We build hygiene machines in small series and sell them through dealers to clinics, schools and offices.
Those customers now ask for a self-driving robot that disinfects rooms with mist and with UV-C light, without an operator beside it.

1. We expect to sell 200 a year. It is a premium machine: reliability and a clean appearance count for more than the last saving, but tooling must suit this volume.
2. It carries 15 litres of disinfectant and turns at least 1.5 litres an hour into droplets under 10 microns. The mist leaves on both sides, at least 1.2 m above the floor.
3. It irradiates empty rooms with the lamps that our dealers stock: T8 UV-C tubes of 15 W, 26 mm in diameter, 437 mm long, with G13 caps. They must go out when a person comes near from any side.
4. It drives at 0.8 m/s and works for 4 hours on one charge, misting.
5. With a full tank it climbs and holds on a 5 degree ramp, and crosses door sills of 10 mm.
6. If its power fails at full speed on a level floor, it stops within 0.3 m. It must not drive down stairs, and must stop when it touches something in front or behind.
7. It passes an 800 mm door, turns on the spot within a 700 mm circle, stands no taller than 1,550 mm and weighs no more than 80 kg empty.
8. It charges itself on our dock, which has two contacts 50 mm apart, 135 mm above the floor, at 29 V and 8 A.
9. One person fills it from a canister, at no more than 1.1 m above the floor, and can push it away when the battery is flat.
10. Spilt disinfectant must not reach the battery or the electronics.
11. Battery, fuses, lamps and the source of the mist can be reached with hand tools through access panels, with the main covers left in place.

The designer's answer:

**What the rooms ask of it**

The liquid is 15 kg, and I estimate 66 kg for the dry robot. Sheet metal tends to grow, so I size everything that drives or brakes for 71 kg dry and 86 kg full. On 5 degrees the full robot pulls back with 86 × 9.81 × sin 5° = 74 N. Rolling resistance at 2% adds 17 N, and a gentle start at 0.5 m/s² adds 43 N. The drive must therefore push 134 N.

The plan has to hold a tank, a battery and two wheels, and still turn within 700 mm. A plain rectangle of 440 by 460 sweeps 674 mm about the drive axle before it has any bumpers. Cutting the corners with four 90 mm facets brings the circle to 588 mm with the rear bumper on. A round body that encloses the same corners would be 528 mm wide and need rolled panels; the facets need only 45 degree bends. Base and cabinet share this plan.

**Keeping the tyres on the floor**

Two driven wheels near the middle and four casters let it turn on the spot. Wheels fixed rigidly to the chassis would lift off wherever the casters bridge a dip, so each wheel is sprung. It can drop 12 mm and rise 10 mm, and then meets a rubber buffer.

A geared motor beside each wheel finds no room: between the battery cover's foot and the tyre there are 47 mm, and the wheel's carrier takes 36. I buy 140 mm hub motors with a brake inside. The 134 N asks 4.7 N m of each; they are rated at 5 and peak at 13. At 655 degrees a second they give 0.8 m/s.

The spring is a compromise. It gives 5 N/mm and is fitted 22.6 mm short of its free length, so it presses with 113 N. With about 8.4 kg of motors and carriers, the two tyres bear some 310 N and grip with 186 N at a friction of 0.6. At the foot of the ramp a wheel drops about 6 mm and the grip falls to 150 N, still above 134. More preload would grip better but take weight off the casters, which keep the robot level.

Each carrier, milled from 6061 aluminium, slides on two hardened 16 mm guides 90 mm apart. The tyre pushes at floor level, 128 mm below the middle of the bushes. At 93 N that puts 93 × 128 / 68 = 175 N on each end of the 68 mm bushes. Plain bushes at a friction of 0.15 would hold back 53 N, half the spring's force, so I use ball bushes. If one wheel ever carries the whole robot, its axle sees 844 N at 25 mm from the carrier, or about 56 MPa in its flatted 16 mm section.

The brakes close by spring when the drive loses power. Two of 4 N m give 114 N at the tyres: the full robot stops in 0.24 m on the level and holds on the ramp. A latching lever on a rear facet lifts both by cable, so that one person can push it.

**Fog at the back, electronics in front**

A pressure nozzle makes coarse, wet spray. Piezo discs at 1.7 MHz throw droplets of about 3 microns from water, by the capillary wave rule, so I buy a three-disc atomiser. It stands in a round polypropylene chamber on a shelf above the tank. A small pump fills the chamber, and a standpipe limits the liquid to 60 mm over the discs. A blower on the lid drives the fog up a 75 mm riser to two nozzles centred 1,331 mm high. Their outlets rise 20 degrees, and condensate runs back down the riser.

Wet parts stand at the rear of the cabinet. A steel plate across the front posts carries computer, router, fuse block and I/O board on its dry side. The shelf is a stainless pan that drains over the tank into a drip tray, and from there a pipe leads under the floor plate, clear of the battery.

The lamps lie in pairs behind guards in both flanks. Four presence sensors on the facets leave a wedge in front of each lamp bay, so a microwave sensor above each bay watches it. All six, and the rear door's switch, lie in series with the lamp relay's coil.

**Making 200 a year**

Chassis, skins and brackets are cut by laser and folded, which needs no tool of their own. The floor plate is 6 mm steel, which keeps weight low; the plates above are aluminium. Covers are 1.2 mm steel with return flanges. The hood is thermoformed ABS. The column can't be: it is 244 mm tall on a 131 mm base, so a 3 mm sheet drawn that deep would end well under 1 mm. Column, head bowl and head cap are injection moulded, and their three moulds are the heaviest tooling in the design. Sensor and screen bezels are printed in nylon and painted. The tank is rotationally moulded HDPE.

**Putting it together and getting back in**

The chassis is built upward from the floor plate: casters, battery cover and drawer, drive units, then the top plate, clamped down over the springs. Base covers follow, then tray, tank, shelf and chamber, which are tested for leaks while open. Electronics, deck, skins, hood and column close it. Cables rise through two grommets at the front of the top plate; hoses stay at the rear. The motor cables leave in a free bow that takes up the wheel's travel.

For service, two screws free the front hatch over the fuses. Four open the battery door, and two more release the drawer. The keyed rear door gives access to the drain and to two 96 mm clean-outs, through one of which the discs are wiped. Four screws free each lamp guard. The chamber's lid is slower: column, hood and mast plate must come off first.

**Against the brief**

- Volume and price: the processes suit 200 a year, apart from the question of the three moulds. Not costed; the moulds' share in each robot has to be worked out.
- 15 litres: met at the drawn size. The tank is 277 mm tall, and its upper float reports full at about 15.2 litres (232 × 272 × 241 mm). A moulded tank can vary by more than that 1%, so its height has to be settled with the moulder's tolerance. At 262 mm it would report full at 14.2, which is 0.8 short.
- Mist rate and droplet size: to be tested; I expect about 2 litres an hour. Outlet height: met, 1,331 mm.
- Lamps: the stocked tubes fit, two a side. Going out for a person on any side: to be tested. The cones also leave wedges nearly 1 m deep ahead and behind, which no sensor in that chain watches; two must be added.
- Speed: met, 0.8 m/s. Four hours: not shown; 1,024 Wh / 240 W = 4.3 h rests on an estimated draw, with little left for an ageing pack. The draw has to be measured and the pack sized to it.
- Ramp: to be tested. The torque is enough, 4.7 N m of 5 rated, and so is the brake, 114 N against 74; but at the foot the grip is 150 N against 134, and that counts on a dry floor. On one damp with mist it must start more gently; the climb alone takes 91 N.
- 10 mm sill: missed from rest. Pushing 50 mm casters up it takes about 355 N against 186 N of grip; they climb some 4 mm. With a run-up, to be tested. The grip is 169 N short at first and enough 6 mm further on, which asks about 0.5 J; at 0.2 m/s, its pace between door posts, the full robot brings 1.7 J, less what the knock takes. So the computer takes it over sills at that speed, and backs it off for a new run if it has stopped on one. Backwards, at 0.05 m/s, it brings only 0.1 J and can't cross a sill, so it backs off no further than the casters already across allow. Whether that leaves room for the run is part of the trial.
- Stop on the level: 0.24 m by calculation, which leaves the brakes 0.07 s to close; to be tested. Down the ramp it takes about 0.7 m, so on slopes the computer keeps it to 0.4 m/s, which needs a quarter of that.
- Stairs and touch: to be tested. The front sensors see the floor 420 mm ahead of the casters. Near obstacles the robot slows to 0.2 m/s and then stops in 15 mm, within the safety edge's 18 mm if the brakes act at once. They won't, and with a delay of 0.07 s even 0.1 m/s would use up all 18 mm down the ramp. So it creeps at 0.05 m/s over the last 0.2 m to anything it sees in its path, and whenever it reverses; that takes 6 mm there. Whether the sonars see low things in time is part of the test. Behind, touch is missed beyond the middle 210 mm of a 440 mm body: the rear bumper must run round the facets, like the front one.
- Door, circle, height: met, 463 mm wide, 588 mm and 1,400 mm. Mass: met by estimate, 66 to 71 kg; to be weighed.
- Dock: contacts as asked, 50 mm apart at 135 mm; charging isn't shown. The rear bumper stands 5 mm proud of them and bars reverse when pressed, so the dock's shape has to be asked of the buyer, and the charging block thickened if its contacts don't reach.
- Filling height: met, 984 mm. Pushing by hand: met by the brake release, at some 17 N on the level.
- Spills: missed for a split tank, which could outrun the drain's 9 mm bore. Drips and overfilling are led away, to be tested. The drain must be widened and moved, as the battery drawer and a rear cliff sensor hem it in; bore and place have to be worked out.
- Access: met for battery, fuses and lamps. The atomiser is reached through a 96 mm clean-out; undoing its screws there is to be tested.

One weakness remains outside the list. Empty, it tips at roughly 80 N pushed sideways at the hood, because the casters stand close together. That is an estimate, still to be tested. The base and its casters must become wider, within the 700 mm circle; how much has to be worked out for a person leaning on the hood.

**Tips too easily, sticks at sills**

The model that follows has neither the wider stance, the new drain, the longer rear bumper nor the two added sensors. All hold up its release, and so does the trial at sills.

design.py (build123d, millimetres) builds the pieces and their assembly, and ends with product, the parts list, where each made piece names the folder of its shop programs. Part 1 of 5:

FILE: design.py
"""Mist and UV-C disinfection robot on two hub motors and four casters. The front faces -y."""

import math

from build123d import *


# ---- Plan, shared by base and cabinet: a rectangle with four facets
WIDTH, LENGTH, FACET = 440, 460, 90
FRONT, FRONT_RIGHT, RIGHT, REAR_RIGHT, REAR, REAR_LEFT, LEFT, FRONT_LEFT = range(8)
FLANKS, FRONT_FACETS, REAR_FACETS = (LEFT, RIGHT), (FRONT_LEFT, FRONT_RIGHT), (REAR_LEFT, REAR_RIGHT)
HALF_FACET = FACET / math.sqrt(2)
SKIN, SHEET = 1.2, 1.5  # covers, brackets; every inside bend radius is one thickness
LIP, LIP_HOLE, SEAM = 19, 11, 0.6  # return flanges of the covers, their screw line, setback at a seam
TRAY_SIDE_LIP, HEAD_SLOT, SKIN_DROP = 10, (11, 7.6), 5  # the flange behind the drip tray; the skins drop over the waist screws' heads
COVER_PLAY = 1  # the base cover hangs from the top plate, and its lower flanges pass this far under the floor plate
PLATE_INSET = 3  # chassis plates lie this far inside the skin
CLEAR = {3: 3.4, 4: 4.5, 5: 5.5, 6: 6.6}
PITCH = {3: 0.5, 4: 0.7, 5: 0.8, 6: 1.0}
CLINCH = {3: (4.2, 6.3, 1.5), 4: (5.4, 7.9, 2.0), 5: (6.4, 8.7, 2.0)}  # hole, body, height
STANDOFF_D, STANDOFF_H = 4.2, 8
TAPPING_PILOT, TAPPING_CLEAR, M5_SINK, PIPE_PLAY = 2.3, 4, 11.2, 0.3

# ---- Levels
FLOOR_T, TOP_T, DECK_T = 6, 5, 4
PILLAR_L, POST_L = 186, 653
Z_FLOOR = 72  # underside of the floor plate: the casters' mounting height
Z_BAY = Z_FLOOR + FLOOR_T
Z_ROOF = Z_BAY + PILLAR_L
Z_TOP = Z_ROOF + TOP_T
Z_SKIRT, Z_WAIST = Z_FLOOR - SKIN, Z_TOP + SKIN
Z_HEM = Z_SKIRT - COVER_PLAY
Z_DECK = Z_TOP + POST_L
Z_SHOULDER = Z_DECK + DECK_T + SKIN
Z_SLOT, Z_BAND, SLOT_RUN_ON = 205, 232, 10  # the lidar looks out between these; its slot runs on into the flanks
Z_CHEEK, Z_CHIN, Y_SHOULDER = 900, 770, -129  # where the hood's lower edge turns
Z_HOOD, Z_PLINTH, Z_FOOT, Z_NECK, Z_RIM, Z_CAP, HEIGHT = 966, 996, 1004, 1248, 1293, 1372, 1400

# ---- Running gear
WHEEL_X, WHEEL_Y, WHEEL_D, WHEEL_W = 176, -25, 140, 45
Z_AXLE = WHEEL_D / 2
AXLE_D, AXLE_FLATS, AXLE_END = 16, 14, 114  # 5.5 inch hub servo motor
AXLE_CAP, MOTOR_LEAD_X, BOWDEN_X, FERRULE_RISE = (26, 18), 100, 109, 24  # the motor's cable and its brake's release cable rise from a cap on the axle
GUIDE_X, GUIDE_SPAN, DROOP, BUMP = 133, 90, 12, 10  # a wheel takes a 10 mm sill on its spring alone
BUFFER_D, BUFFER_H, BUFFER_STUD = 20, 15, 15  # rubber, on an M6 stud: it ends the rise, and gives 3 mm more
PILLAR_D, PILOT_D, PILOT_L, PILLAR_TAP = 16, 9, 3, 15
BUMP_D, BUMP_T = 28, 4
HEAVY_WASHER, LARGE_WASHER = (17, 6.4, 3), (12, 4.3, 1)  # DIN 7349 M6, ISO 7093 M4
BUSH_D, BUSH_L, BUSH_GROOVE, BUSH_GROOVE_SPAN = 26, 68, (24.9, 1.3), 49.8  # sealed linear ball bush LME16LUU
CIRCLIP = (31, BUSH_GROOVE[0], 1.2)  # DIN 471
CARRIER_W, CARRIER_L, CARRIER_R, STEM_L, STEM_R = 36, 126, 8, 48, 2
CARRIER_H = BUSH_GROOVE_SPAN - 2 * BUSH_GROOVE[1]
Z_BUSH = Z_BAY + BUMP_T + DROOP
Z_CARRIER = Z_BUSH + (BUSH_L - CARRIER_H) / 2
CLAMP_W, CLAMP_T, CLAMP_SPAN, CLAMP_GAP, CLAMP_TAP = 25, 12, 32, 1, 17
STEM_H = Z_CARRIER - (Z_AXLE - AXLE_FLATS / 2 + CLAMP_GAP)
AXLE_SLOT, AXLE_SLOT_H = AXLE_D + 0.1, AXLE_FLATS - CLAMP_GAP
SPRING_D, SPRING_WIRE, SPRING_COILS, SPRING_FREE = 30, 3.2, 11, 139  # 5 N/mm, 114 N fitted: the casters keep over half of the dry weight, and stay down
SPRING_SEAT, SPRING_SEAT_DEPTH = SPRING_D + 0.6, 4
Z_SPRING = Z_CARRIER + CARRIER_H - SPRING_SEAT_DEPTH
SPRING_FITTED = Z_ROOF - Z_SPRING
BUMP_STOP_D, BUMP_STOP_L, BUMP_STOP_TAP = 22, SPRING_FITTED - BUMP - BUFFER_H, 18
CASTER_D, CASTER_W, CASTER_TRAIL, CASTER_PLATE, CASTER_HOLES, CASTER_T = 50, 24, 18, 62, 46, 2.5
CASTERS, CASTER_TURNS = [(-98, -163), (98, -163), (-138, 148), (138, 148)], (0, 0, 45, 45)  # the rear plates lie square to the facets
CASTER_SEATS = [Pos(x, y, Z_FLOOR) * Rot(0, 0, turn) for (x, y), turn in zip(CASTERS, CASTER_TURNS)]
PILLARS = [(s * 180, y) for y in (-117, 115) for s in (-1, 1)]
GUIDES = [(s * GUIDE_X, WHEEL_Y + k * GUIDE_SPAN / 2) for s in (-1, 1) for k in (-1, 1)]
CARRIERS = [(s * GUIDE_X, WHEEL_Y) for s in (-1, 1)]
CASTER_SCREWS = [tuple((seat * Pos(i * CASTER_HOLES / 2, k * CASTER_HOLES / 2)).position)[:2] for seat in CASTER_SEATS for i in (-1, 1) for k in (-1, 1)]

# ---- Base: covers and sensors
SONAR_PITCH, SONAR_D, SMALL_SONAR_D = 21, 16, 10
SONAR_BOX, SMALL_SONAR_BOX = (44, 20, 13), (34, 16, 10)
BASE_SONARS = [(LEFT, 23, 160), (FRONT_LEFT, 0, 252), (FRONT, 0, 252), (FRONT_RIGHT, 0, 252), (RIGHT, -23, 160)]
Z_BUMPER, BUMPER_H, BUMPER_PROUD = 88, 20, 18
BUMPER_LEAD = (FRONT_RIGHT, 30, Z_BUMPER + BUMPER_H / 2)
SKIRT_SCREWS = [(FRONT_LEFT, -18, 195), (FRONT_RIGHT, 18, 195)]
REAR_LIP_SCREWS = [(LEFT, -110), (LEFT, 118), (RIGHT, -118), (RIGHT, 110), (REAR, -60), (REAR, 60)]
FRONT_LIP_SCREWS = [(FRONT_LEFT, -20), (FRONT, -70), (FRONT, 70), (FRONT_RIGHT, 20)]
FLANK_SCREWS = [(face, u) for face in FLANKS for u in (-118, 118)]
BACK_SCREWS = [(face, u) for face in REAR_FACETS for u in (-38, 38)]
LIDAR_Y, LIDAR_D, LIDAR_HOLES, TRAY_Y, TRAY_LIP = -175, 70, 40, -135, 19
LIDAR_SCREWS = [(i * LIDAR_HOLES / 2, LIDAR_Y + k * LIDAR_HOLES / 2) for i in (-1, 1) for k in (-1, 1)]
TRAY_SCREWS = [(x, TRAY_Y + 12) for x in (-45, 45)]
LIDAR_LEAD_Z, CLIFF_LEAD_X, CLIFF_NOTCH = 248, 111, (16, 8)
CLIFF_X, CLIFF_Y, CLIFF_TOE, CLIFF_TILT = 128, -192, 25, 30  # two look out through the lidar's slot, at the floor 420 ahead of the casters and outside the wheels
CLIFF_BRACKET_W, CLIFF_FLANGE, CLIFF_LEG, CLIFF_DROP, CLIFF_HOLES = 28, 18, 37, 24, [(-8, -11), (8, -11)]
CLIFF_D, CLIFF_THREAD, CLIFF_L = 12, 9, 18
REAR_CLIFF = [(-127, 196), (127, 196)]  # two look straight down behind the casters: it reverses at 0.05 m/s
REAR_SONAR, DOCK_RECEIVER, REAR_BUMPER_L = (REAR, 0, 215), (REAR, 0, 175), 210
REAR_BUMPER_LEAD = (REAR, -80, Z_BUMPER + BUMPER_H / 2)
CHARGE_Z, CHARGE_BLOCK, CHARGE_R, CHARGE_SPAN, CHARGE_SCREWS = 135, (120, 36, 10), 8, 50, 100
CONTACT_D, CONTACT_T, CONTACT_L, CONTACT_PLAIN, CONTACT_HOLE = 24, 3, 22, 3, 6.2
MAIN_SWITCH, SWITCH_HOLES, PANEL_HOLE = (REAR_RIGHT, 0, 190), 36, 22.5
RELEASE, RELEASE_D, RELEASE_FLATS, RELEASE_L = (REAR_LEFT, 0, 205), 22, 20, 36  # a quarter turn lifts both brakes by cable, to push the robot without power
RELEASE_FERRULES, RELEASE_LEAD, FERRULE_D, FERRULE_L, BOWDEN_D, BOWDEN_R = [(0, -6), (0, 6)], (6, 0), 7, 8, 5, 50
M16_HOLE = 16.4
BATTERY_OPENING, BATTERY_DOOR, BATTERY_DOOR_Z = (216, 168), (250, 176), 161.5  # the battery slides out through the rear wall
BATTERY_DOOR_SCREWS = [(REAR, i * 117, BATTERY_DOOR_Z + k * 70) for i in (-1, 1) for k in (-1, 1)]
LUG_T, LUG_REACH, LUG_L, EARTH_SCREW = 1, 11, 12, (145, -118)

# ---- Base: the battery in its drawer, under a fixed cover that carries driver and contactor
BATTERY, BATTERY_Y, BATTERY_PLAY, FLOOR_WINDOW = (170, 260, 115), -20, 3, (120, 260)
PAD, PAD_GAP, END_STOP = (150, 20, 8), 5.5, (20, 26)  # foam, squeezed by 31%; foot and height of the angle behind it
Z_BATTERY = Z_BAY + SHEET
Z_COVER = Z_BATTERY + BATTERY[2] + BATTERY_PLAY  # underside of the battery cover
COVER_HALF, COVER_FOOT, COVER_FRONT, COVER_REAR, COVER_NOTCH = 89.5, 17, -207, 190, 74
COVER_SCREWS = [(i * 99, k * 100) for i in (-1, 1) for k in (-1, 1)]
DRAWER_PLAY, DRAWER_LIP, DRAWER_TAIL, DRAWER_BACK, DRAWER_EAR = 0.5, 30, 20, 42, 104
DRAWER_SCREW_X, DRAWER_SCREW_Z, CATCH_Y, CATCH_Z = 98, 103, 178, 150  # the drawer's tail meets the catch screws after 360
HANDLE_SPAN, HANDLE_H, HANDLE_D, HANDLE_Z = 96, 34, 8, 110
DRIVER, DRIVER_Y, DRIVER_HOLES = (128, 97, 31), 120, (140, 70)
CONTACTOR, CONTACTOR_Y, CONTACTOR_HOLES, EAR_T = (54, 44, 48), -10, 70, 2
TRUNKS, TRUNK_HOLE = [(-95, -120), (95, -120)], (54, 22)

# ---- Cabinet skins
HATCH_Z0, HATCH_Z1, HATCH_WRAP, HATCH_R = 368, 684, 84, 20
WINDOW_Z0, WINDOW_Z1, WINDOW_WEB, FACET_WINDOW = 406, 677, 6.5, 68  # the top edge stops the camera bezel where the hatch comes free
HATCH_STUD_X, HATCH_LIFT, KEYHOLE, KEYHOLE_TAB = 90, 12, (9.4, 18), (32, 28)  # the hatch hangs in keyholes
BUTTON_SHANK, BUTTON_GRIP, BUTTON_HEAD, BUTTON_L, BUTTON_SINK = 9, 1.4, 14, 9, 7.2
HATCH_STUDS = [(FRONT, s * HATCH_STUD_X, z) for s in (-1, 1) for z in (HATCH_Z0 + 10, HATCH_Z1 - 24)]
HATCH_SCREWS, HATCH_EAR = [(FRONT_LEFT, -7, 670), (FRONT_RIGHT, 7, 670)], 18  # the hatch can't be lifted until these are out
STRIP_LEG, STRIP_L, STRIP_Z = 30, 636, 598
HATCH_SONARS = [(FRONT_LEFT, 28, 640), (FRONT_RIGHT, -28, 640)]
CAMERA_Z, CAMERA_MOUTH, CAMERA_WINDOW, CAMERA_DEPTH, CAMERA_SEAT, CAMERA_HOLES = 640, (84, 36), (60, 20), 6, 12, 76
NOSE_Z, NOSE_MOUTH, NOSE_FLOOR, NOSE_DEPTH = 512, (48, 34), (38, 20), 4
PRESENCE = [(face, 0, 770) for face in (*FRONT_FACETS, *REAR_FACETS)]  # four cones of 110 degrees watch the room
FLANK_SENSOR, FLANK_SENSOR_RISE = (40, 20, 10), 19  # above each lamp bay a microwave sensor looks out through the hood, into the wedge between those cones
RANGE_SENSOR = (FRONT, 0, 342)
BAY_Z, BAY_W, BAY_H, GUARD_BORDER, ROD_D = 648, 172, 487, 12, 5
BAY_DEPTH, BAY_BACK, REFLECTOR_T, BAY_FLANGE = 42, 122, 1, 20
GUARD_SCREWS = [(s * (BAY_W + GUARD_BORDER) / 2, k * 200) for s in (-1, 1) for k in (-1, 1)]
CROSS_RODS, ROD_LAP = (-190, 0, 190), 8
CROSS_ROD_L, UPRIGHT_ROD_L = BAY_W + 2 * ROD_LAP, CROSS_RODS[-1] - CROSS_RODS[0] + 2 * ROD_LAP
LAMP_SPAN, LAMP_D, LAMP_L, LAMP_PINS, LAMP_RISE = 62, 26, 437.4, 12.7, 22  # T8 15 W with G13 caps
HOLDER_T, HOLDER_SCREW, HOLDER_LEAD = 17, 9, -9  # along the lamp, from its end face
BALLAST, BALLAST_HOLES = (40, 150, 22), 130
DOOR_W, DOOR_T, DOOR_Z0, DOOR_Z1, DOOR_LAP = 200, 3, 284, 896, 5
HINGE_X, HINGE_RISE, HINGE_Z, HINGE_HOLES = 102, 8, (380, 800), (30, 24)
JAMB, JAMB_X, JAMB_SPAN = (30, 20, 570), 111, 14
JAMB_Y = LENGTH / 2 - SKIN - JAMB[1] / 2
JAMB_SCREWS = [(JAMB_X + k * JAMB_SPAN / 2, JAMB_Y) for k in (-1, 1)]
LOCK_X, LOCK_Z, LOCK_D, LOCK_FLATS, CAM_PLAY = -72, 560, 19, 16, 0.6
SPEAKERS, SPEAKER_HOLES = [(face, 0, 690) for face in REAR_FACETS], 62

# ---- Hood and screen
HOOD_T, HOOD_R, HOOD_PROUD, HOOD_GAP = 3, 7, 2.5, 0.7
HOOD_DRAFT, HOOD_TRIM = 3, 0.3
SLOPE, Z_SLOPE, SCREEN_RISE = 27, 798, 90
BEZEL, BEZEL_R, GLASS, PANEL, SCREEN_HOLE, SCREEN_HOLE_R = (258, 168, 10), 12, (208, 132), (226, 146), (246, 156), 6
BEZEL_SCREWS, CLAMP_SCREW_X = [(s * 118, k * 42) for s in (-1, 1) for k in (-1, 1)], 155
SPONGE_T, SPONGE_GAP = 1.5, 1  # the screen's two gaskets, squeezed by a third
BEZEL_GASKET, GLASS_GASKET = (255, 165, 4, 10.5), (224, 144, 4, 7)  # length, height, width, corner
STOP_BUTTON = (-145, 150)
MOUTH, MOUTH_DECK_HOLE = (146, 151), 34  # the tank is filled from above, behind the plinth

# ---- Column and head
MAST_Y, SHELL, LAP = 30, 3, 2.5
PLINTH, PLINTH_CORNER, FOOT, FOOT_EDGE = 226, 22, 218, 5
MAST_HOLE, PLINTH_HOLE, COLUMN_HOLE, MAST_SCREWS = 90, 150, 98, [(i * 85, k * 85) for i in (-1, 1) for k in (-1, 1)]
SLEEVE_D, SLEEVE_WALL, SLEEVE_L = 12, 3, Z_PLINTH - SHELL - Z_HOOD
SERVICE_HOLE, MAST_PLATE, MAST_PLATE_Y = 256, (304, 234), 10  # the chamber's lid lifts out through the deck
Z_MAST_PLATE = Z_DECK + DECK_T
SPACER_D, REST_L = 14, Z_HOOD - HOOD_T - Z_MAST_PLATE
SPACER_L, HOOD_RESTS = REST_L - DECK_T, [*((s * 185, y) for y in (-95, 115) for s in (-1, 1)), (0, 200)]
COLUMN_FOOT, COLUMN_TOP, COLUMN_CORNER, NECK_R, HEAD_R, Z_SEAM = 131, 140, 24, 90, 137, Z_CAP - 4
FOOT_SCREW_R, NECK_SPIGOT = 57, 83
Z_NOZZLE, NOZZLE_L, NOZZLE_D, NOZZLE_NOSE, NOZZLE_RISE = 1331, 51, 72, 20, 20
NOZZLE_SHANK, NOZZLE_HOLE, SHANK_L, NOZZLE_FLOOR, NOZZLE_BORE, NOZZLE_OUTLET = 64, 64.5, 35, 8, 22, 20
NOZZLE_BORE_END, NOZZLE_LOCK, NOZZLE_GROOVE = 19, 26, (42.8, 2.8, 14)  # groove: root, width, place
RISER_D, RISER_WALL, BRANCH_D, BRANCH_WALL, BRANCH_X = 75, 2.9, 40, 3.7, (36, 128)  # PP pressure pipe
RISER_END, BRANCH_END, PIPE_END_L, PIPE_LEAD_IN = 74.6, 39.6, 30, (1, 3)  # the pipes' ends are turned to size
Z_MANIFOLD, MANIFOLD_D, MANIFOLD_H, MANIFOLD_SOCKET, MANIFOLD_BORE, MANIFOLD_ROOM, MANIFOLD_TAP = 1280, 95, 100, 22, 66, 76, 14
Z_CAP_BOSS = Z_MANIFOLD + MANIFOLD_H + 2  # the gap lets the cap's rim seat first
RISER_GROOVE = (79.4, 4, 8)  # root, width, place

# ---- Frame, tank and mist chamber
POST, POST_X, POST_FRONT, POST_REAR = 20, 140, -95, 110
POSTS = [(s * POST_X, y) for y in (POST_FRONT, POST_REAR) for s in (-1, 1)]
DRIP, DRIP_R, DRIP_Y, DRIP_T, DRIP_DRAIN = (244, 312, 17), 16, 57, 2.6, (-111, 199)
DRIP_PIPE_D, DRIP_PIPE_WALL, DRIP_PIPE_L = 12, 1.5, 205
TANK, TANK_Y, TANK_WALL, TANK_R = (240, 280, 277), 45, 4, 14  # holds 15 litres
Z_TANK = Z_TOP + DRIP_T
Z_TANK_TOP = Z_TANK + TANK[2]
TIE_X, TIE_Y, BAR_W, BAR_H = 138, 62, 30, 14
Z_SHELF, SHELF_LIP, SHELF_FRONT, SHELF_REAR, SHELF_WINDOW, Z_SHELF_SCREW = 610, 25, -104, 193, 184, 625
SHELF_DRAINS, SHELF_DRAIN_D = [(-100, -75), (100, -75), (30, 166)], 12
CHAMBER_D, CHAMBER_WALL, CHAMBER_H, DISC_D, DISC_T, DISC_RIM, GASKET_T, GASKET_GAP = 200, 4.9, 180, 236, 15, 10, 3, 2
DISC_SPIGOT, DISC_LEAD_IN, DISC_TAP = CHAMBER_D - 2 * CHAMBER_WALL - 1.2, 1, 10
SEAL_T, SEAL_GAP = 1.5, 1.2  # flat silicone under blower and valve, squeezed by 20%
Z_POOL = Z_SHELF + DISC_T
Z_LID = Z_SHELF + DISC_RIM + CHAMBER_H + GASKET_GAP + DISC_RIM  # top of the lid
Z_RISER = Z_LID - DISC_T - 5
RISER_L = Z_MANIFOLD + MANIFOLD_SOCKET - 4 - Z_RISER  # the socket takes up the height of the mast
CHAMBER_TIES = [(i * 77, k * 77) for i in (-1, 1) for k in (-1, 1)]  # these and the ports below: from the mast's axis
OVERFLOW, RETURN, FEED, PROBE, GLAND, AIR = (-50, -52), (50, -52), (-35, 66), (48, -58), (52, 56), (0, -68)
PUMP, FILLER, TANK_PROBE = (-85, 122), (86, 121), (0, 90)
BLOWER_FOOT = (56, 34, 12)
AIR_D, BLOWER_HOLES, PUMP_HOLES, DOOR_SWITCH_HOLES, GLAND_D = 26, 44, 48, 28, 20  # the atomiser's plug passes the gland's hole
CLEANOUT_D, CLEANOUT_BORE, CLEANOUT_L, CLEANOUT_CAP, CLEANOUT_THREAD, CLEANOUT_PITCH = 110, 96, 20, 122, 12, 3  # a hand goes through
Z_CHAMBER_PORT, TANK_PORT_Z = 712, 150
ATOMISER, ATOMISER_HOLES, DISC_SINK = (130, 46, 30), 144, 4
Z_DISCS = Z_POOL + ATOMISER[2] - DISC_SINK
POOL_LOW, POOL_FULL, POOL_DEPTH = 33, 54, 60  # over the discs: the pump starts, the pump stops, the overflow takes the rest
OVERFLOW_D, OVERFLOW_WALL, OVERFLOW_L = 20, 1.9, 185
BAFFLE, BAFFLE_HOLES = (96, 86, 36), 122
HOSE, DRAIN_HOSE, Z_LANCE, LANCE_L = (6, 10), (10, 14), Z_TANK_TOP + 11, 280
GROMMET_WALL, DRAIN_X, DRAIN_Z, COCK_Y, COCK_TAIL, PICKUP_GAP = 3, 60, 28, 18, 28, 2  # DRAIN_Z: the drain cock's axis above the tank's bottom
STOW_X, Z_STOW, STOW_SCREW = -80, 650, 15  # the drain hose is stowed with its end above the highest level
SPILL_X, SPILL_Z, SPILL_Y, SPILL_BODY, SPILL_HOSE_L = -96, 249, 12, 22, 209  # what is poured into a full tank leaves here for the drip tray; SPILL_Z: above the tank's bottom
NECK_FLANGE, NECK_THREAD, NECK_SHANK, NECK_TAIL, NECK_BORE, NECK_CUP, NECK_THROAT = 68, 59.6, 50, 25.4, 21, 50, 40  # G 2 at the mouth, M50 x 1.5 through the hood
NECK_UP, NECK_PLAIN, NECK_SHANK_L, NECK_CONE, NECK_DOWN = 17, 2.5, 16, 32, 92  # the plain end of the shank centres the seal
NECK_FLANGE_T, UNDERCUT, UNDERCUT_W, MOUTH_PITCH, SHANK_PITCH = 3, 1.6, 3.5, 25.4 / 11, 1.5
CAP_T, CAP_SKIRT, CAP_GRIP = 5, 9, 13
FILLER_HOSE, FILLER_HOSE_Z, FILLER_HOSE_R, Z_FILLER_CLIP = (25, 32), (930, 835, 685, 535), 200, 884  # heights of its ends and its two bends; the clip faces the door
Z_MOUTH = Z_HOOD + SEAL_GAP

# ---- Controls and fuses, behind the hatch; places are x and z
PLATE_W, PLATE_Z, PLATE_FLANGE, PLATE_SCREW_Z = 300, (380, 700), 12, (400, 670)
COMPUTER, COMPUTER_AT, COMPUTER_HOLES = (124, 100, 45), (-45, 605), (136, 64)
ROUTER, ROUTER_AT, ROUTER_HOLES = (76, 56, 22), (84, 662), 88
FUSE_BLOCK, FUSE_BLOCK_AT, FUSE_BLOCK_HOLES = (84, 56, 30), (84, 574), 96
BOARD, BOARD_AT, BOARD_HOLES = (220, 110, 1.6), (0, 465), (210, 100)
BOARD_PROPS = [(-12, -50), (-58, 34), (56, 36)]  # standoffs beside the rows of plugs
BOARD_PLUGS = {  # where each cable meets the board
    "presence front left": (-89, 46), "presence rear left": (-69, 46), "stop": (-50, 46), "door": (-32, 46), "pump": (-15, 46), "blower": (0, 46), "valve": (15, 46),
    "tank level": (30, 46), "chamber level": (44, 46), "presence rear right": (69, 46), "presence front right": (89, 46), "sonar": (92, 16),
    "presence left flank": (-89, 31), "presence right flank": (89, 31),
    "ballast left": (-84, -45), "supply": (-44, -45), "range": (6, -45), "host": (22, -45), "atomiser": (46, -45), "ballast right": (84, -45),
}

UP, DOWN = (Align.CENTER, Align.CENTER, Align.MIN), (Align.CENTER, Align.CENTER, Align.MAX)
FLIP = Rot(180, 0, 0)


# ======== Shared geometry


def octagon(width, length, corner):
    """Corners of a rectangle with four facets, anticlockwise from the front left."""
    x, y = width / 2, length / 2
    return [(corner - x, -y), (x - corner, -y), (x, corner - y), (x, y - corner), (x - corner, y), (corner - x, y), (-x, y - corner), (-x, corner - y)]


def plan(inset=0.0):
    return octagon(WIDTH - 2 * inset, LENGTH - 2 * inset, FACET - inset * (2 - math.sqrt(2)))


def wall(face, u=0.0, z=0.0, out=0.0):
    """A plane on the outside of one of the eight walls: x along it, y up, z outward."""
    a, b = (Vector(*plan()[k % 8]) for k in (face, face + 1))
    along = (b - a).normalized()
    outward = along.cross(Vector(0, 0, 1))
    return Plane((a + b) / 2 + along * u + outward * out + Vector(0, 0, z), along, outward)


def on_wall(spots, out=0.0):
    return [wall(*spot, out).location for spot in spots]


def on_lips(spots, z):
    """Places of the screws in the covers' return flanges."""
    return [Pos(wall(face, u, z, -LIP_HOLE).origin) for face, u in spots]


def grid(x, y):
    return [(i * x / 2, k * y / 2) for i in (-1, 1) for k in (-1, 1)]


def from_mast(spot, z=0.0):
    return (spot[0], MAST_Y + spot[1], z)


def folded(points, t):
    """Section of folded sheet: the metal lies to the left of the line through the points."""
    points = [Vector(*p) for p in points]
    ways = [(b - a).normalized() for a, b in zip(points, points[1:])]
    lefts = [Vector(-w.Y, w.X) for w in ways]
    mitres = [lefts[0], *((a + b) / (1 + a.dot(b)) for a, b in zip(lefts, lefts[1:])), lefts[-1]]
    other = [p + m * t for p, m in zip(points, mitres)]
    turns_left = [a.cross(b).Z > 0 for a, b in zip(ways, ways[1:])]
    with BuildSketch() as section:
        with BuildLine():
            FilletPolyline(*points, radius=[2 * t if left else t for left in turns_left])
            FilletPolyline(*other, radius=[t if left else 2 * t for left in turns_left])
            Line(points[0], other[0])
            Line(points[-1], other[-1])
        make_face()
    return section.sketch


def wrapped(first, last, inset=0.0, reach=None):
    """Section of a cover round the walls first to last; reach: how far it runs onto the two outer ones."""
    points = [Vector(*plan(inset)[k % 8]) for k in range(first, first + (last - first) % 8 + 2)]
    for end, corner in ((0, 1), (-1, -2)):
        run = points[end] - points[corner]
        points[end] = points[corner] + run.normalized() * (reach or run.length - SEAM)
    return folded(points, SKIN)


def lip(face, z, up, u0=None, u1=None, width=LIP):
    """A mitred return flange of a cover, its outside at height z; up is 1 at the top and -1 at the bottom."""
    half = (Vector(*plan()[face]) - Vector(*plan()[(face + 1) % 8])).length / 2 - 2 * SKIN
    u0, u1 = u0 or -half, u1 or half
    mitre = (LIP - 2 * SKIN) * math.tan(math.radians(22.5))
    with BuildPart() as flange:
        line = [(0, -up * 3 * SKIN), (0, 0), (-width, 0)][::up]
        extrude(Plane((u0, 0, 0), (0, 0, 1), (-1, 0, 0)) * folded(line, SKIN), u1 - u0, dir=(1, 0, 0))
        with BuildSketch(Plane.XZ):
            for u, way in ((u0, 1), (u1, -1)):
                Polygon(*[(u, -2 * SKIN), (u, -LIP), (u + way * mitre, -LIP)][::way], align=None)
        extrude(amount=2 * SKIN, both=True, mode=Mode.SUBTRACT)
    return wall(face, 0, z) * flange.part


def waist_lips(faces, up):
    return [lip(face % 8, Z_WAIST, up, width=TRAY_SIDE_LIP if face == REAR else LIP) for face in faces]


def head_slots(spots, z):
    """Slots in a cover's lower flanges: the heads of screws stand in them and locate it."""
    with BuildPart() as slots:
        with BuildSketch(*[Plane(wall(face, u, z, -LIP_HOLE).origin, wall(face).x_dir, (0, 0, 1)) for face, u in spots]):
            SlotOverall(*HEAD_SLOT)
        extrude(amount=2 * SKIN)
    return slots.part


def half_section(*points):
    """Half section of a round piece, as (radius, z)."""
    with BuildSketch(Plane.XZ) as section:
        with BuildLine():
            Polyline(*points, close=True)
        make_face()
    return section.sketch


def tapped(d, depth):
    """A blind tapped hole that goes down from z = 0, drilled three pitches deeper."""
    core, floor = (d - PITCH[d]) / 2, depth + 3 * PITCH[d]
    with BuildPart() as hole:
        revolve(half_section((0, 0), (d / 2, 0), (d / 2, -depth), (core, -depth), (core, -floor), (0, -floor - 0.6 * core)), Axis.Z)
    return hole.part


def pipe(d, thickness, length):
    with BuildPart() as tube:
        with BuildSketch():
            Circle(d / 2)
            Circle(d / 2 - thickness, mode=Mode.SUBTRACT)
        extrude(amount=length)
    return tube.part


def spigot_outline(d, thickness, end, length):
    """Half section of a pipe with both ends turned down, and a lead-in on each."""
    half = [(d / 2 - thickness, 0), (end / 2 - PIPE_LEAD_IN[0], 0), (end / 2, PIPE_LEAD_IN[1]), (end / 2, PIPE_END_L), (d / 2, PIPE_END_L + PIPE_LEAD_IN[1])]
    return half + [(r, length - z) for r, z in reversed(half)]


def rounded_octagon(across, corner, radius, z=0.0):
    with BuildSketch(Plane.XY.offset(z)) as section:
        Polygon(*octagon(across, across, corner), align=None)
        fillet(section.vertices(), radius)
    return section.sketch


RELIEF = 2.5 * SKIN  # a wall ends this far short of its flange's outside where it turns a corner
SCREEN = Plane((0, -LENGTH / 2 - 2, Z_SLOPE), (1, 0, 0), (0, -math.cos(math.radians(SLOPE)), math.sin(math.radians(SLOPE))))
SCREEN = Plane(SCREEN.from_local_coords((0, SCREEN_RISE, 0)), SCREEN.x_dir, SCREEN.z_dir)
BAYS = [wall(face, 0, BAY_Z).location for face in FLANKS]
HOLDERS = [Pos(s * LAMP_SPAN / 2, 0, -BAY_DEPTH) * Rot(0, 0, turn) * Pos(0, LAMP_L / 2 + 0.5) for s in (-1, 1) for turn in (0, 180)]
HINGE_AT = [(HINGE_X, LENGTH / 2 + HINGE_RISE, z) for z in HINGE_Z]
FRAME_HINGE_SCREWS = [(REAR, -HINGE_X - HINGE_HOLES[0] / 2, z + k * HINGE_HOLES[1] / 2) for z in HINGE_Z for k in (-1, 1)]
DOOR_HINGE_SCREWS = [(REAR, u + HINGE_HOLES[0], z) for _, u, z in FRAME_HINGE_SCREWS]
SPEAKER_SCREWS = [(face, u, z + k * SPEAKER_HOLES / 2) for face, u, z in SPEAKERS for k in (-1, 1)]
SWITCH_SCREWS = [(MAIN_SWITCH[0], MAIN_SWITCH[1] + k * SWITCH_HOLES / 2, MAIN_SWITCH[2]) for k in (-1, 1)]
BLOCK_SCREWS = [(REAR, k * CHARGE_SCREWS / 2, CHARGE_Z) for k in (-1, 1)]
CONTACTS = [(REAR, k * CHARGE_SPAN / 2, CHARGE_Z) for k in (-1, 1)]
CLIFF_BRACKETS = [Pos(s * CLIFF_X, CLIFF_Y, Z_ROOF) * Rot(0, 0, s * CLIFF_TOE) for s in (-1, 1)]
CLIFF_SEAT = Rot(CLIFF_TILT - 90, 0, 0) * Pos(0, CLIFF_DROP)  # on the back of the bracket's leg
CLIFF_SCREWS = [tuple((bracket * Pos(spot)).position)[:2] for bracket in CLIFF_BRACKETS for spot in CLIFF_HOLES]
COVER_STANDOFFS = [*(Pos(x, DRIVER_Y + y, Z_COVER) for x, y in grid(*DRIVER_HOLES)), *(Pos(k * CONTACTOR_HOLES / 2, CONTACTOR_Y, Z_COVER) for k in (-1, 1))]
DRAWER_FACE = Plane((0, COVER_REAR + SHEET, 0), (-1, 0, 0), (0, 1, 0)).location
DRAWER_SCREWS = [DRAWER_FACE * Pos(k * DRAWER_SCREW_X, DRAWER_SCREW_Z) for k in (-1, 1)]
HANDLE_SCREWS = [DRAWER_FACE * Pos(k * HANDLE_SPAN / 2, HANDLE_Z) for k in (-1, 1)]
CATCHES = [Plane((s * (COVER_HALF + SHEET), CATCH_Y, CATCH_Z), z_dir=(s, 0, 0)).location for s in (-1, 1)]
PLATE_BACK = Plane((0, POST_FRONT - POST / 2, 0), (1, 0, 0), (0, -1, 0)).location
PLATE_SCREWS = [(s * POST_X, z) for s in (-1, 1) for z in PLATE_SCREW_Z]
BOARD_POSTS = [(BOARD_AT[0] + x, BOARD_AT[1] + y) for x, y in grid(*BOARD_HOLES) + BOARD_PROPS]
UNIT_POSTS = [
    *((COMPUTER_AT[0] + x, COMPUTER_AT[1] + y) for x, y in grid(*COMPUTER_HOLES)),
    *((x + k * span / 2, z) for (x, z), span in ((ROUTER_AT, ROUTER_HOLES), (FUSE_BLOCK_AT, FUSE_BLOCK_HOLES)) for k in (-1, 1)),
]
SHELF_SCREWS = [Plane((x - math.copysign(POST / 2 + SHEET, x), y, Z_SHELF_SCREW), z_dir=(-x, 0, 0)).location for x, y in POSTS]
SHELF_BACK = Plane((0, SHELF_REAR, Z_SHELF + SHELF_LIP / 2 + 1), (-1, 0, 0), (0, 1, 0)).location
SHELF_M3 = [  # pump, door switch and the drain hose's holder
    *(Pos(PUMP[0], MAST_Y + PUMP[1] + k * PUMP_HOLES / 2, Z_SHELF) for k in (-1, 1)),
    *(SHELF_BACK * Pos(u, 0) for u in (-DOOR_SWITCH_HOLES / 2, DOOR_SWITCH_HOLES / 2, -STOW_X - STOW_SCREW)),
]
TANK_PORTS = [(FILLER, FILLER_HOSE[1]), (OVERFLOW, OVERFLOW_D), (TANK_PROBE, OVERFLOW_D), (RETURN, HOSE[1]), (PUMP, HOSE[1])]
NOZZLES = [Plane((s * HEAD_R, 0, Z_NOZZLE), (0, s, 0), (s, 0, 0)).location for s in (-1, 1)]
NOZZLE_CONE = [(NOZZLE_D / 2, 4), (NOZZLE_D / 2 - 2, 8), (NOZZLE_NOSE / 2, NOZZLE_L)]
NOZZLE_MOUTH = Pos(0, 0, NOZZLE_BORE_END - 4) * Rot(-NOZZLE_RISE, 0, 0)


# ======== Chassis


def make_floor_plate():
    with BuildPart() as plate:
        with BuildSketch() as blank:
            Polygon(*plan(PLATE_INSET), align=None)
            for side in (-1, 1):  # bays for the wheels, and for the carriers' stems with the motor cables
                with Locations((side * (WHEEL_X - WHEEL_W / 2 - 3.5 + 50), WHEEL_Y)):
                    Rectangle(100, WHEEL_D + 12, mode=Mode.SUBTRACT)
                with Locations((side * GUIDE_X, WHEEL_Y)):
                    Rectangle(80, STEM_L + 8, mode=Mode.SUBTRACT)
            with Locations((0, BATTERY_Y)):  # the drawer closes it
                Rectangle(*FLOOR_WINDOW, mode=Mode.SUBTRACT)
            fillet(blank.vertices(), 4)
        extrude(amount=FLOOR_T)
        for spots, d in ((PILLARS + GUIDES, PILOT_D), (CASTER_SCREWS, 6), ([*COVER_SCREWS, EARTH_SCREW], 4), (REAR_CLIFF, CLIFF_D), ([DRIP_DRAIN], 14)):
            with Locations(*spots):
                Hole(d / 2)
        with Locations(*on_lips(REAR_LIP_SCREWS + FRONT_LIP_SCREWS, 0)):
            Hole(4 / 2)
    return plate.part


def make_top_plate():
    with BuildPart() as plate:
        with BuildSketch() as blank:
            Polygon(*plan(PLATE_INSET), align=None)
            fillet(blank.vertices(), 4)
            with Locations(*TRUNKS):
                SlotOverall(*TRUNK_HOLE, mode=Mode.SUBTRACT)
        extrude(amount=TOP_T)
        ties = [(s * TIE_X, TIE_Y) for s in (-1, 1)]
        for spots, d in ((PILLARS + GUIDES, PILOT_D), (POSTS + CARRIERS, CLEAR[6]), (ties, 6), (TRAY_SCREWS + CLIFF_SCREWS, 4), (LIDAR_SCREWS, CLEAR[3]), ([DRIP_DRAIN], 14)):
            with Locations(*spots):
                Hole(d / 2)
        with Locations(*on_lips(FLANK_SCREWS + FRONT_LIP_SCREWS + BACK_SCREWS, 0)):
            Hole(4 / 2)
    return plate.part


def strut_outline():
    """Half section of a pillar or guide, with a pilot at each end."""
    pilot, edge = PILOT_D / 2 - 0.025, 0.5
    half = [(0, -PILOT_L), (pilot - edge, -PILOT_L), (pilot, edge - PILOT_L), (pilot, 0), (PILLAR_D / 2 - edge, 0), (PILLAR_D / 2, edge)]
    return half + [(r, PILLAR_L - z) for r, z in reversed(half)]


def strut():
    with BuildPart() as bar:
        revolve(half_section(*strut_outline()), Axis.Z)
        with Locations(Pos(0, 0, PILLAR_L + PILOT_L), Pos(0, 0, -PILOT_L) * FLIP):
            add(tapped(6, PILLAR_TAP), mode=Mode.SUBTRACT)
    return bar.part


def make_pillar():
    return strut()


def make_guide():  # hardened and ground 16 h6 shaft
    return strut()


def make_wheel_carrier():
    with BuildPart() as carrier:
        with BuildSketch():
            RectangleRounded(CARRIER_W, CARRIER_L, CARRIER_R)
        extrude(amount=CARRIER_H)
        with BuildSketch():
            RectangleRounded(CARRIER_W, STEM_L, STEM_R)
        extrude(amount=-STEM_H)
        with Locations((0, 0, -STEM_H)):  # takes the axle by its flats
            Box(CARRIER_W, AXLE_SLOT, AXLE_SLOT_H, align=UP, mode=Mode.SUBTRACT)
        with GridLocations(0, GUIDE_SPAN, 1, 2):
            Hole(BUSH_D / 2)
        with Locations(*[(0, k * GUIDE_SPAN / 2, CARRIER_H) for k in (-1, 1)]):
            Cone(BUSH_D / 2, BUSH_D / 2 + 0.5, 0.5, align=DOWN, mode=Mode.SUBTRACT)
        with Locations((0, 0, CARRIER_H)):
            Hole(SPRING_SEAT / 2, SPRING_SEAT_DEPTH)
        with Locations(*[Pos(0, k * CLAMP_SPAN / 2, -STEM_H) * FLIP for k in (-1, 1)]):
            add(tapped(6, CLAMP_TAP), mode=Mode.SUBTRACT)
    return carrier.part


def make_axle_clamp():
    with BuildPart() as clamp:
        Box(CLAMP_W, STEM_L, CLAMP_T, align=UP)
        with GridLocations(0, CLAMP_SPAN, 1, 2):
            Hole(CLEAR[6] / 2)
    return clamp.part


BUMP_STOP_OUTLINE = [(0, -BUMP_STOP_L), (BUFFER_D / 2, -BUMP_STOP_L), (BUMP_STOP_D / 2, 2 - BUMP_STOP_L), (BUMP_STOP_D / 2, -0.5), (BUMP_STOP_D / 2 - 0.5, 0), (0, 0)]


def make_bump_stop():  # hangs from the top plate, guides the spring and carries the buffer
    with BuildPart() as stop:
        revolve(half_section(*BUMP_STOP_OUTLINE), Axis.Z)
        with Locations(Pos(0, 0, 0), Pos(0, 0, -BUMP_STOP_L) * FLIP):
            add(tapped(6, BUMP_STOP_TAP), mode=Mode.SUBTRACT)
    return stop.part


def make_bump_washer():
    return pipe(BUMP_D, (BUMP_D - PILLAR_D - 0.4) / 2, BUMP_T)


def make_suspension_spring():
    return pipe(SPRING_D, SPRING_WIRE, SPRING_FITTED)


def make_battery_pad():
    with BuildPart() as pad:
        with BuildSketch():
            RectangleRounded(*PAD[:2], 3)
        extrude(amount=PAD[2])
    return pad.part


def make_battery_cover():  # a tunnel on the floor plate, in which the drawer slides
    side, end = COVER_HALF, COVER_REAR - 2 * SHEET
    with BuildPart() as cover:
        arch = [(-side, Z_BAY + 2 * SHEET), (-side, Z_COVER), (side, Z_COVER), (side, Z_BAY + 2 * SHEET)]
        extrude(Plane.XZ.offset(-COVER_FRONT) * folded(arch, SHEET), end - COVER_FRONT, dir=(0, 1, 0))
        for s in (-1, 1):
            foot = [(s * side, Z_BAY + 4 * SHEET), (s * side, Z_BAY), (s * (side + COVER_FOOT), Z_BAY)][::s]
            for y0, y1 in ((COVER_FRONT, WHEEL_Y - COVER_NOTCH / 2), (WHEEL_Y + COVER_NOTCH / 2, COVER_REAR - 25)):  # the motor cable rises between
                extrude(Plane.XZ.offset(-y0) * folded(foot, SHEET), y1 - y0, dir=(0, 1, 0))
            flange = [(s * DRAWER_EAR, COVER_REAR), (s * side, COVER_REAR), (s * side, end - SHEET)][::s]
            extrude(Plane.XY.offset(DRAWER_SCREW_Z) * folded(flange, SHEET), 15, both=True)
        with Locations(*[(x, y, Z_BAY) for x, y in COVER_SCREWS]):
            Hole(CLEAR[4] / 2, 3)
        with Locations(*DRAWER_SCREWS, *CATCHES):
            Hole(CLINCH[4][0] / 2, 4)
        with Locations(*COVER_STANDOFFS):
            Hole(STANDOFF_D / 2, 3)
    return cover.part


def make_battery_drawer():  # drawn out, it rests on the floor plate's edge with its tall tail under the cover
    side, front, back = COVER_HALF - DRAWER_PLAY, COVER_FRONT + 2, COVER_REAR + SHEET
    with BuildPart() as drawer:
        for rim, length in ((Z_BAY + DRAWER_LIP, COVER_REAR - 4 - front), (Z_COVER - DRAWER_PLAY, DRAWER_TAIL)):
            extrude(Plane.XZ.offset(-front) * folded([(-side, rim), (-side, Z_BAY), (side, Z_BAY), (side, rim)], SHEET), length, dir=(0, 1, 0))
        extrude(Plane.YZ * folded([(back - 10, Z_BAY), (back, Z_BAY), (back, Z_BAY + DRAWER_BACK)], SHEET), side - 3 * SHEET, both=True)
        with BuildSketch(DRAWER_FACE * Pos(0, Z_BAY + DRAWER_BACK)):
            RectangleRounded(2 * DRAWER_EAR, DRAWER_BACK - 8, 3, align=(Align.CENTER, Align.MAX))
        extrude(amount=-SHEET)
        with Locations(*DRAWER_SCREWS, *HANDLE_SCREWS):
            Hole(CLEAR[4] / 2, 2)
    return drawer.part


def make_battery_stop():  # spot-welded into the drawer, its face at y = 0
    with BuildPart() as stop:
        extrude(Plane.YZ * folded([(0, END_STOP[1]), (0, 0), (END_STOP[0], 0)], SHEET), PAD[0] / 2, both=True)
    return stop.part


def make_cliff_bracket():
    end = (Rot(CLIFF_TILT - 90, 0, 0) * Pos(0, CLIFF_LEG)).position
    with BuildPart() as bracket:
        extrude(Plane.YZ * folded([(end.Y, end.Z), (0, 0), (-CLIFF_FLANGE, 0)], SHEET), CLIFF_BRACKET_W / 2, both=True)
        with Locations(*CLIFF_HOLES):
            Hole(CLEAR[4] / 2, 2)
        with Locations(CLIFF_SEAT):
            Hole(CLIFF_D / 2 + 0.2, 2)
    return bracket.part


def make_lidar_tray():
    """Floor and back wall of the lidar's slot."""
    edge = SKIN + 2 * SHEET
    corners = plan(edge)
    with BuildPart() as tray:
        with BuildSketch(Plane.XY.offset(Z_SLOT)):
            Polygon(corners[7], corners[0], corners[1], corners[2], (corners[2][0], TRAY_Y - SHEET), (corners[7][0], TRAY_Y - SHEET), align=None)
        extrude(amount=-SHEET)
        floor = Z_SLOT - SHEET
        back = [(TRAY_Y - 2 * SHEET, floor), (TRAY_Y + SHEET, floor), (TRAY_Y + SHEET, Z_ROOF - 2 * SHEET)]
        extrude(Plane.YZ * folded(back, SHEET), WIDTH / 2 - 13, both=True)
        hanger = [(TRAY_Y + SHEET, Z_ROOF - 3 * SHEET), (TRAY_Y + SHEET, Z_ROOF - SHEET), (TRAY_Y + 22, Z_ROOF - SHEET)]
        extrude(Plane.YZ * folded(hanger, SHEET), 60, both=True)
        for face, half in ((FRONT_LEFT, 45), (FRONT, 115), (FRONT_RIGHT, 45)):  # lips that back the skirt
            side = wall(face, 0, Z_SLOT, -SKIN)
            extrude(Plane(side.origin, side.z_dir, -side.x_dir) * folded([(0, -TRAY_LIP), (0, 0), (-3 * SHEET, 0)], SHEET), half, both=True)
        with Locations(*on_wall(SKIRT_SCREWS, -SKIN)):
            Hole(CLINCH[3][0] / 2, 2)
        with Locations(*[(x, y, Z_ROOF) for x, y in TRAY_SCREWS]):
            Hole(CLEAR[4] / 2, 2)
        with Locations(Pos(0, TRAY_Y, LIDAR_LEAD_Z) * Rot(90, 0, 0)):
            Hole(7, 2)
        with Locations(*[(s * CLIFF_LEAD_X, TRAY_Y, Z_ROOF - 2 * SHEET) for s in (-1, 1)]):
            Box(CLIFF_NOTCH[0], 4, CLIFF_NOTCH[1], align=DOWN, mode=Mode.SUBTRACT)
    return tray.part


# ======== Base covers


def sonar_holes(spots):
    return [place * Pos(k * SONAR_PITCH / 2, 0) for place in on_wall(spots) for k in (-1, 1)]


def make_base_cover():
    """Both flanks and the back of the base."""
    with BuildPart() as cover:
        extrude(Pos(0, 0, Z_HEM + RELIEF) * wrapped(RIGHT, LEFT), Z_WAIST - Z_HEM - 2 * RELIEF, dir=(0, 0, 1))
        add([lip(face, Z_HEM, -1) for face in range(RIGHT, LEFT + 1)] + waist_lips(range(RIGHT, LEFT + 1), 1))
        add(head_slots(REAR_LIP_SCREWS, Z_HEM), mode=Mode.SUBTRACT)
        with Locations(*on_lips(FLANK_SCREWS + BACK_SCREWS, Z_WAIST)):
            Hole(CLEAR[4] / 2, 2)
        with Locations(*sonar_holes(BASE_SONARS[::4])):
            Hole(SONAR_D / 2 + 0.2, 2)
        with BuildSketch(wall(REAR, 0, BATTERY_DOOR_Z)):
            RectangleRounded(*BATTERY_OPENING, 5)
        with BuildSketch(*[wall(face, way * (LENGTH / 2 - FACET), (Z_SLOT + Z_BAND) / 2) for face, way in zip(FLANKS, (1, -1))]):
            RectangleRounded(2 * SLOT_RUN_ON, Z_BAND - Z_SLOT, 3)
        with BuildSketch(wall(*RELEASE)):  # its flats keep the brake release from turning
            Circle(PANEL_HOLE / 2)
            Rectangle(RELEASE_FLATS + 0.5, 2 * RELEASE_D, mode=Mode.INTERSECT)
        extrude(amount=-2, mode=Mode.SUBTRACT)
        for spots, d in ((BATTERY_DOOR_SCREWS, CLINCH[4][0]), ([MAIN_SWITCH], PANEL_HOLE), (SWITCH_SCREWS, CLEAR[4])):
            with Locations(*on_wall(spots)):
                Hole(d / 2, 2)
    return cover.part

def make_battery_door():  # its origin is the foot of the rear wall
    with BuildPart() as door:
        with BuildSketch():
            with Locations((0, BATTERY_DOOR_Z)):
                RectangleRounded(*BATTERY_DOOR, 8)
            with Locations((-70, 205), (70, 205)):  # vents behind the motor driver
                with GridLocations(12, 0, 4, 1):
                    SlotOverall(60, 4, rotation=90, mode=Mode.SUBTRACT)
            with Locations(REAR_SONAR[1:]):
                with GridLocations(SONAR_PITCH, 0, 2, 1):
                    Circle(SONAR_D / 2 + 0.2, mode=Mode.SUBTRACT)
        extrude(amount=SHEET)
        for spots, d in (([DOCK_RECEIVER], M16_HOLE), ([REAR_BUMPER_LEAD], 9), (BLOCK_SCREWS + BATTERY_DOOR_SCREWS, CLEAR[4]), (CONTACTS, 20)):
            with Locations(*[(u, z) for _, u, z in spots]):
                Hole(d / 2)
    return door.part


def make_front_skirt():
    with BuildPart() as skirt:
        extrude(Pos(0, 0, Z_SKIRT + RELIEF) * wrapped(FRONT_LEFT, FRONT_RIGHT), Z_SLOT - Z_SKIRT - RELIEF, dir=(0, 0, 1))
        add([lip(face, Z_SKIRT, -1) for face in (FRONT, *FRONT_FACETS)])
        with Locations(*on_lips(FRONT_LIP_SCREWS, Z_SKIRT)):
            Hole(CLEAR[4] / 2, 2)
        with Locations(*on_wall(SKIRT_SCREWS)):
            Hole(CLEAR[3] / 2, 2)
        with Locations(*on_wall([BUMPER_LEAD])):
            Hole(4.5, 2)
    return skirt.part


def make_base_band():
    with BuildPart() as band:
        extrude(Pos(0, 0, Z_BAND) * wrapped(FRONT_LEFT, FRONT_RIGHT), Z_WAIST - Z_BAND - RELIEF, dir=(0, 0, 1))
        add([lip(face, Z_WAIST, 1) for face in (FRONT, *FRONT_FACETS)])
        with Locations(*on_lips(FRONT_LIP_SCREWS, Z_WAIST)):
            Hole(CLEAR[4] / 2, 2)
        with Locations(*sonar_holes(BASE_SONARS[1:4])):
            Hole(SONAR_D / 2 + 0.2, 2)
    return band.part


def make_charging_block():
    with BuildPart() as block:
        with BuildSketch():
            RectangleRounded(*CHARGE_BLOCK[:2], CHARGE_R)
        extrude(amount=CHARGE_BLOCK[2])
        with GridLocations(CHARGE_SPAN, 0, 2, 1):
            Hole(CONTACT_HOLE / 2)
        with GridLocations(CHARGE_SCREWS, 0, 2, 1):
            Hole(4 / 2)
    return block.part


CONTACT_OUTLINE = [(0, -CONTACT_L), (2.3, -CONTACT_L), (3, 0.7 - CONTACT_L), (3, 0), (CONTACT_D / 2, 0), (CONTACT_D / 2, CONTACT_T - 1), (CONTACT_D / 2 - 1, CONTACT_T), (0, CONTACT_T)]


def make_charging_contact():  # M6 stud
    with BuildPart() as contact:
        revolve(half_section(*CONTACT_OUTLINE), Axis.Z)
    return contact.part


# ======== Cabinet frame


def make_post():  # the same for all four corners
    with BuildPart() as post:
        with BuildSketch():
            RectangleRounded(POST, POST, 1)
        extrude(amount=POST_L)
        with Locations(Pos(0, 0, POST_L), FLIP):
            add(tapped(6, PILLAR_TAP), mode=Mode.SUBTRACT)
        with Locations(Pos(0, 0, Z_SHELF_SCREW - Z_TOP) * Rot(0, 90, 0)):
            Hole(5 / 2)
        with Locations(*[Pos(0, 0, z - Z_TOP) * Rot(90, 0, 0) for z in PLATE_SCREW_Z]):
            Hole(5 / 2)
    return post.part


def make_shelf():  # a pan whose spills run over the tank into the drip tray; the sealant in its corners is left out
    side, floor, rim, relief = POST_X - POST / 2, Z_SHELF - SHEET, Z_SHELF + SHELF_LIP, 2 * SHEET + 0.5
    with BuildPart() as shelf:
        across = [(-side, rim), (-side, floor), (side, floor), (side, rim)]
        extrude(Plane.XZ.offset(-SHELF_FRONT - relief) * folded(across, SHEET), SHELF_REAR - SHELF_FRONT - 2 * relief, dir=(0, 1, 0))
        extrude(Plane.YZ * folded([(SHELF_FRONT, rim), (SHELF_FRONT, floor), (SHELF_REAR, floor), (SHELF_REAR, rim)], SHEET), side - relief, both=True)
        with Locations(*[(s * (side - SHEET / 2), (SHELF_FRONT + SHELF_REAR) / 2, rim) for s in (-1, 1)]):  # the sides run on to close the corners
            Box(SHEET, SHELF_REAR - SHELF_FRONT, rim - floor - relief - 1, align=DOWN)
        with Locations(*[(0, y, rim) for y in (SHELF_FRONT + SHEET / 2, SHELF_REAR - SHEET / 2)]):
            Box(2 * (side - SHEET) - 1, SHEET, rim - floor - relief - 1, align=DOWN)
        ports = [((0, 0), SHELF_WINDOW), (PUMP, 22), (FILLER, FILLER_HOSE[1] + 2 * GROMMET_WALL), *((tie, CLINCH[5][0]) for tie in CHAMBER_TIES)]
        for spot, d in ports:
            with Locations(from_mast(spot, Z_SHELF)):
                Hole(d / 2, 2)
        with Locations(*[(x, y, Z_SHELF) for x, y in SHELF_DRAINS]):
            Hole(SHELF_DRAIN_D / 2, 2)
        with Locations(*SHELF_M3):
            Hole(CLINCH[3][0] / 2, 2)
        with Locations(*SHELF_SCREWS):
            Hole(CLEAR[5] / 2, 2)
    return shelf.part


def make_board_plate():  # walls the controls off from the wet parts; its origin is at floor level
    low, high = PLATE_Z
    with BuildPart() as plate:
        extrude(Plane.YZ * folded([(low, PLATE_FLANGE), (low, 0), (high, 0), (high, PLATE_FLANGE)], SHEET), PLATE_W / 2, both=True)
        with Locations(*PLATE_SCREWS):
            Hole(CLEAR[5] / 2, 2)
        with Locations(*BOARD_POSTS, *UNIT_POSTS):
            Hole(STANDOFF_D / 2, 2)
    return plate.part


def make_io_board():
    with BuildPart() as board:
        with BuildSketch():
            Rectangle(*BOARD[:2])
        extrude(amount=BOARD[2])
        with Locations(*grid(*BOARD_HOLES), *BOARD_PROPS):
            Hole(3.2 / 2)
    return board.part


def make_deck_plate():
    with BuildPart() as plate:
        with BuildSketch() as blank:
            Polygon(*plan(PLATE_INSET), align=None)
            with Locations((0, Y_SHOULDER + 3)):
                Rectangle(WIDTH, LENGTH, align=(Align.CENTER, Align.MAX), mode=Mode.SUBTRACT)
            fillet(blank.vertices(), 4)
        extrude(amount=DECK_T)
        for spots, d in ((POSTS + JAMB_SCREWS, CLEAR[6]), (HOOD_RESTS, CLEAR[5]), ([from_mast((0, 0))], SERVICE_HOLE), ([STOP_BUTTON], 30), ([MOUTH], MOUTH_DECK_HOLE)):
            with Locations(*spots):
                Hole(d / 2)
        with Locations(*on_lips(FLANK_SCREWS + BACK_SCREWS, 0)):
            Hole(4 / 2)
    return plate.part


def make_mast_plate():  # bridges the service hole on the posts' screws
    with BuildPart() as plate:
        with BuildSketch():
            with Locations((0, MAST_PLATE_Y)):
                RectangleRounded(*MAST_PLATE, 10)
        extrude(amount=DECK_T)
        for spots, d in ((POSTS, CLEAR[6]), ([from_mast(spot) for spot in MAST_SCREWS], CLEAR[5]), ([from_mast((0, 0))], MAST_HOLE)):
            with Locations(*spots):
                Hole(d / 2)
    return plate.part


def spacer_outline(length):
    return [(0, 0), (SPACER_D / 2 - 0.5, 0), (SPACER_D / 2, 0.5), (SPACER_D / 2, length - 0.5), (SPACER_D / 2 - 0.5, length), (0, length)]


def spacer(length):
    """Tapped M5 right through."""
    with BuildPart() as bar:
        revolve(half_section(*spacer_outline(length)), Axis.Z)
        Hole(5 / 2)
    return bar.part


def make_deck_spacer():
    return spacer(SPACER_L)


def make_hood_rest():  # bears a hand that leans on the hood
    return spacer(REST_L)


JAMB_HOLES = [(-u - JAMB_X, z - Z_DECK) for _, u, z in FRAME_HINGE_SCREWS]


def make_jamb():  # hangs from the deck, and takes the hinges' moment off the skin
    with BuildPart() as jamb:
        Box(*JAMB, align=DOWN)
        with GridLocations(JAMB_SPAN, 0, 2, 1):
            add(tapped(6, PILLAR_TAP), mode=Mode.SUBTRACT)
        with Locations(*[Pos(x, 0, z) * Rot(90, 0, 0) for x, z in JAMB_HOLES]):
            Hole(4 / 2)
    return jamb.part
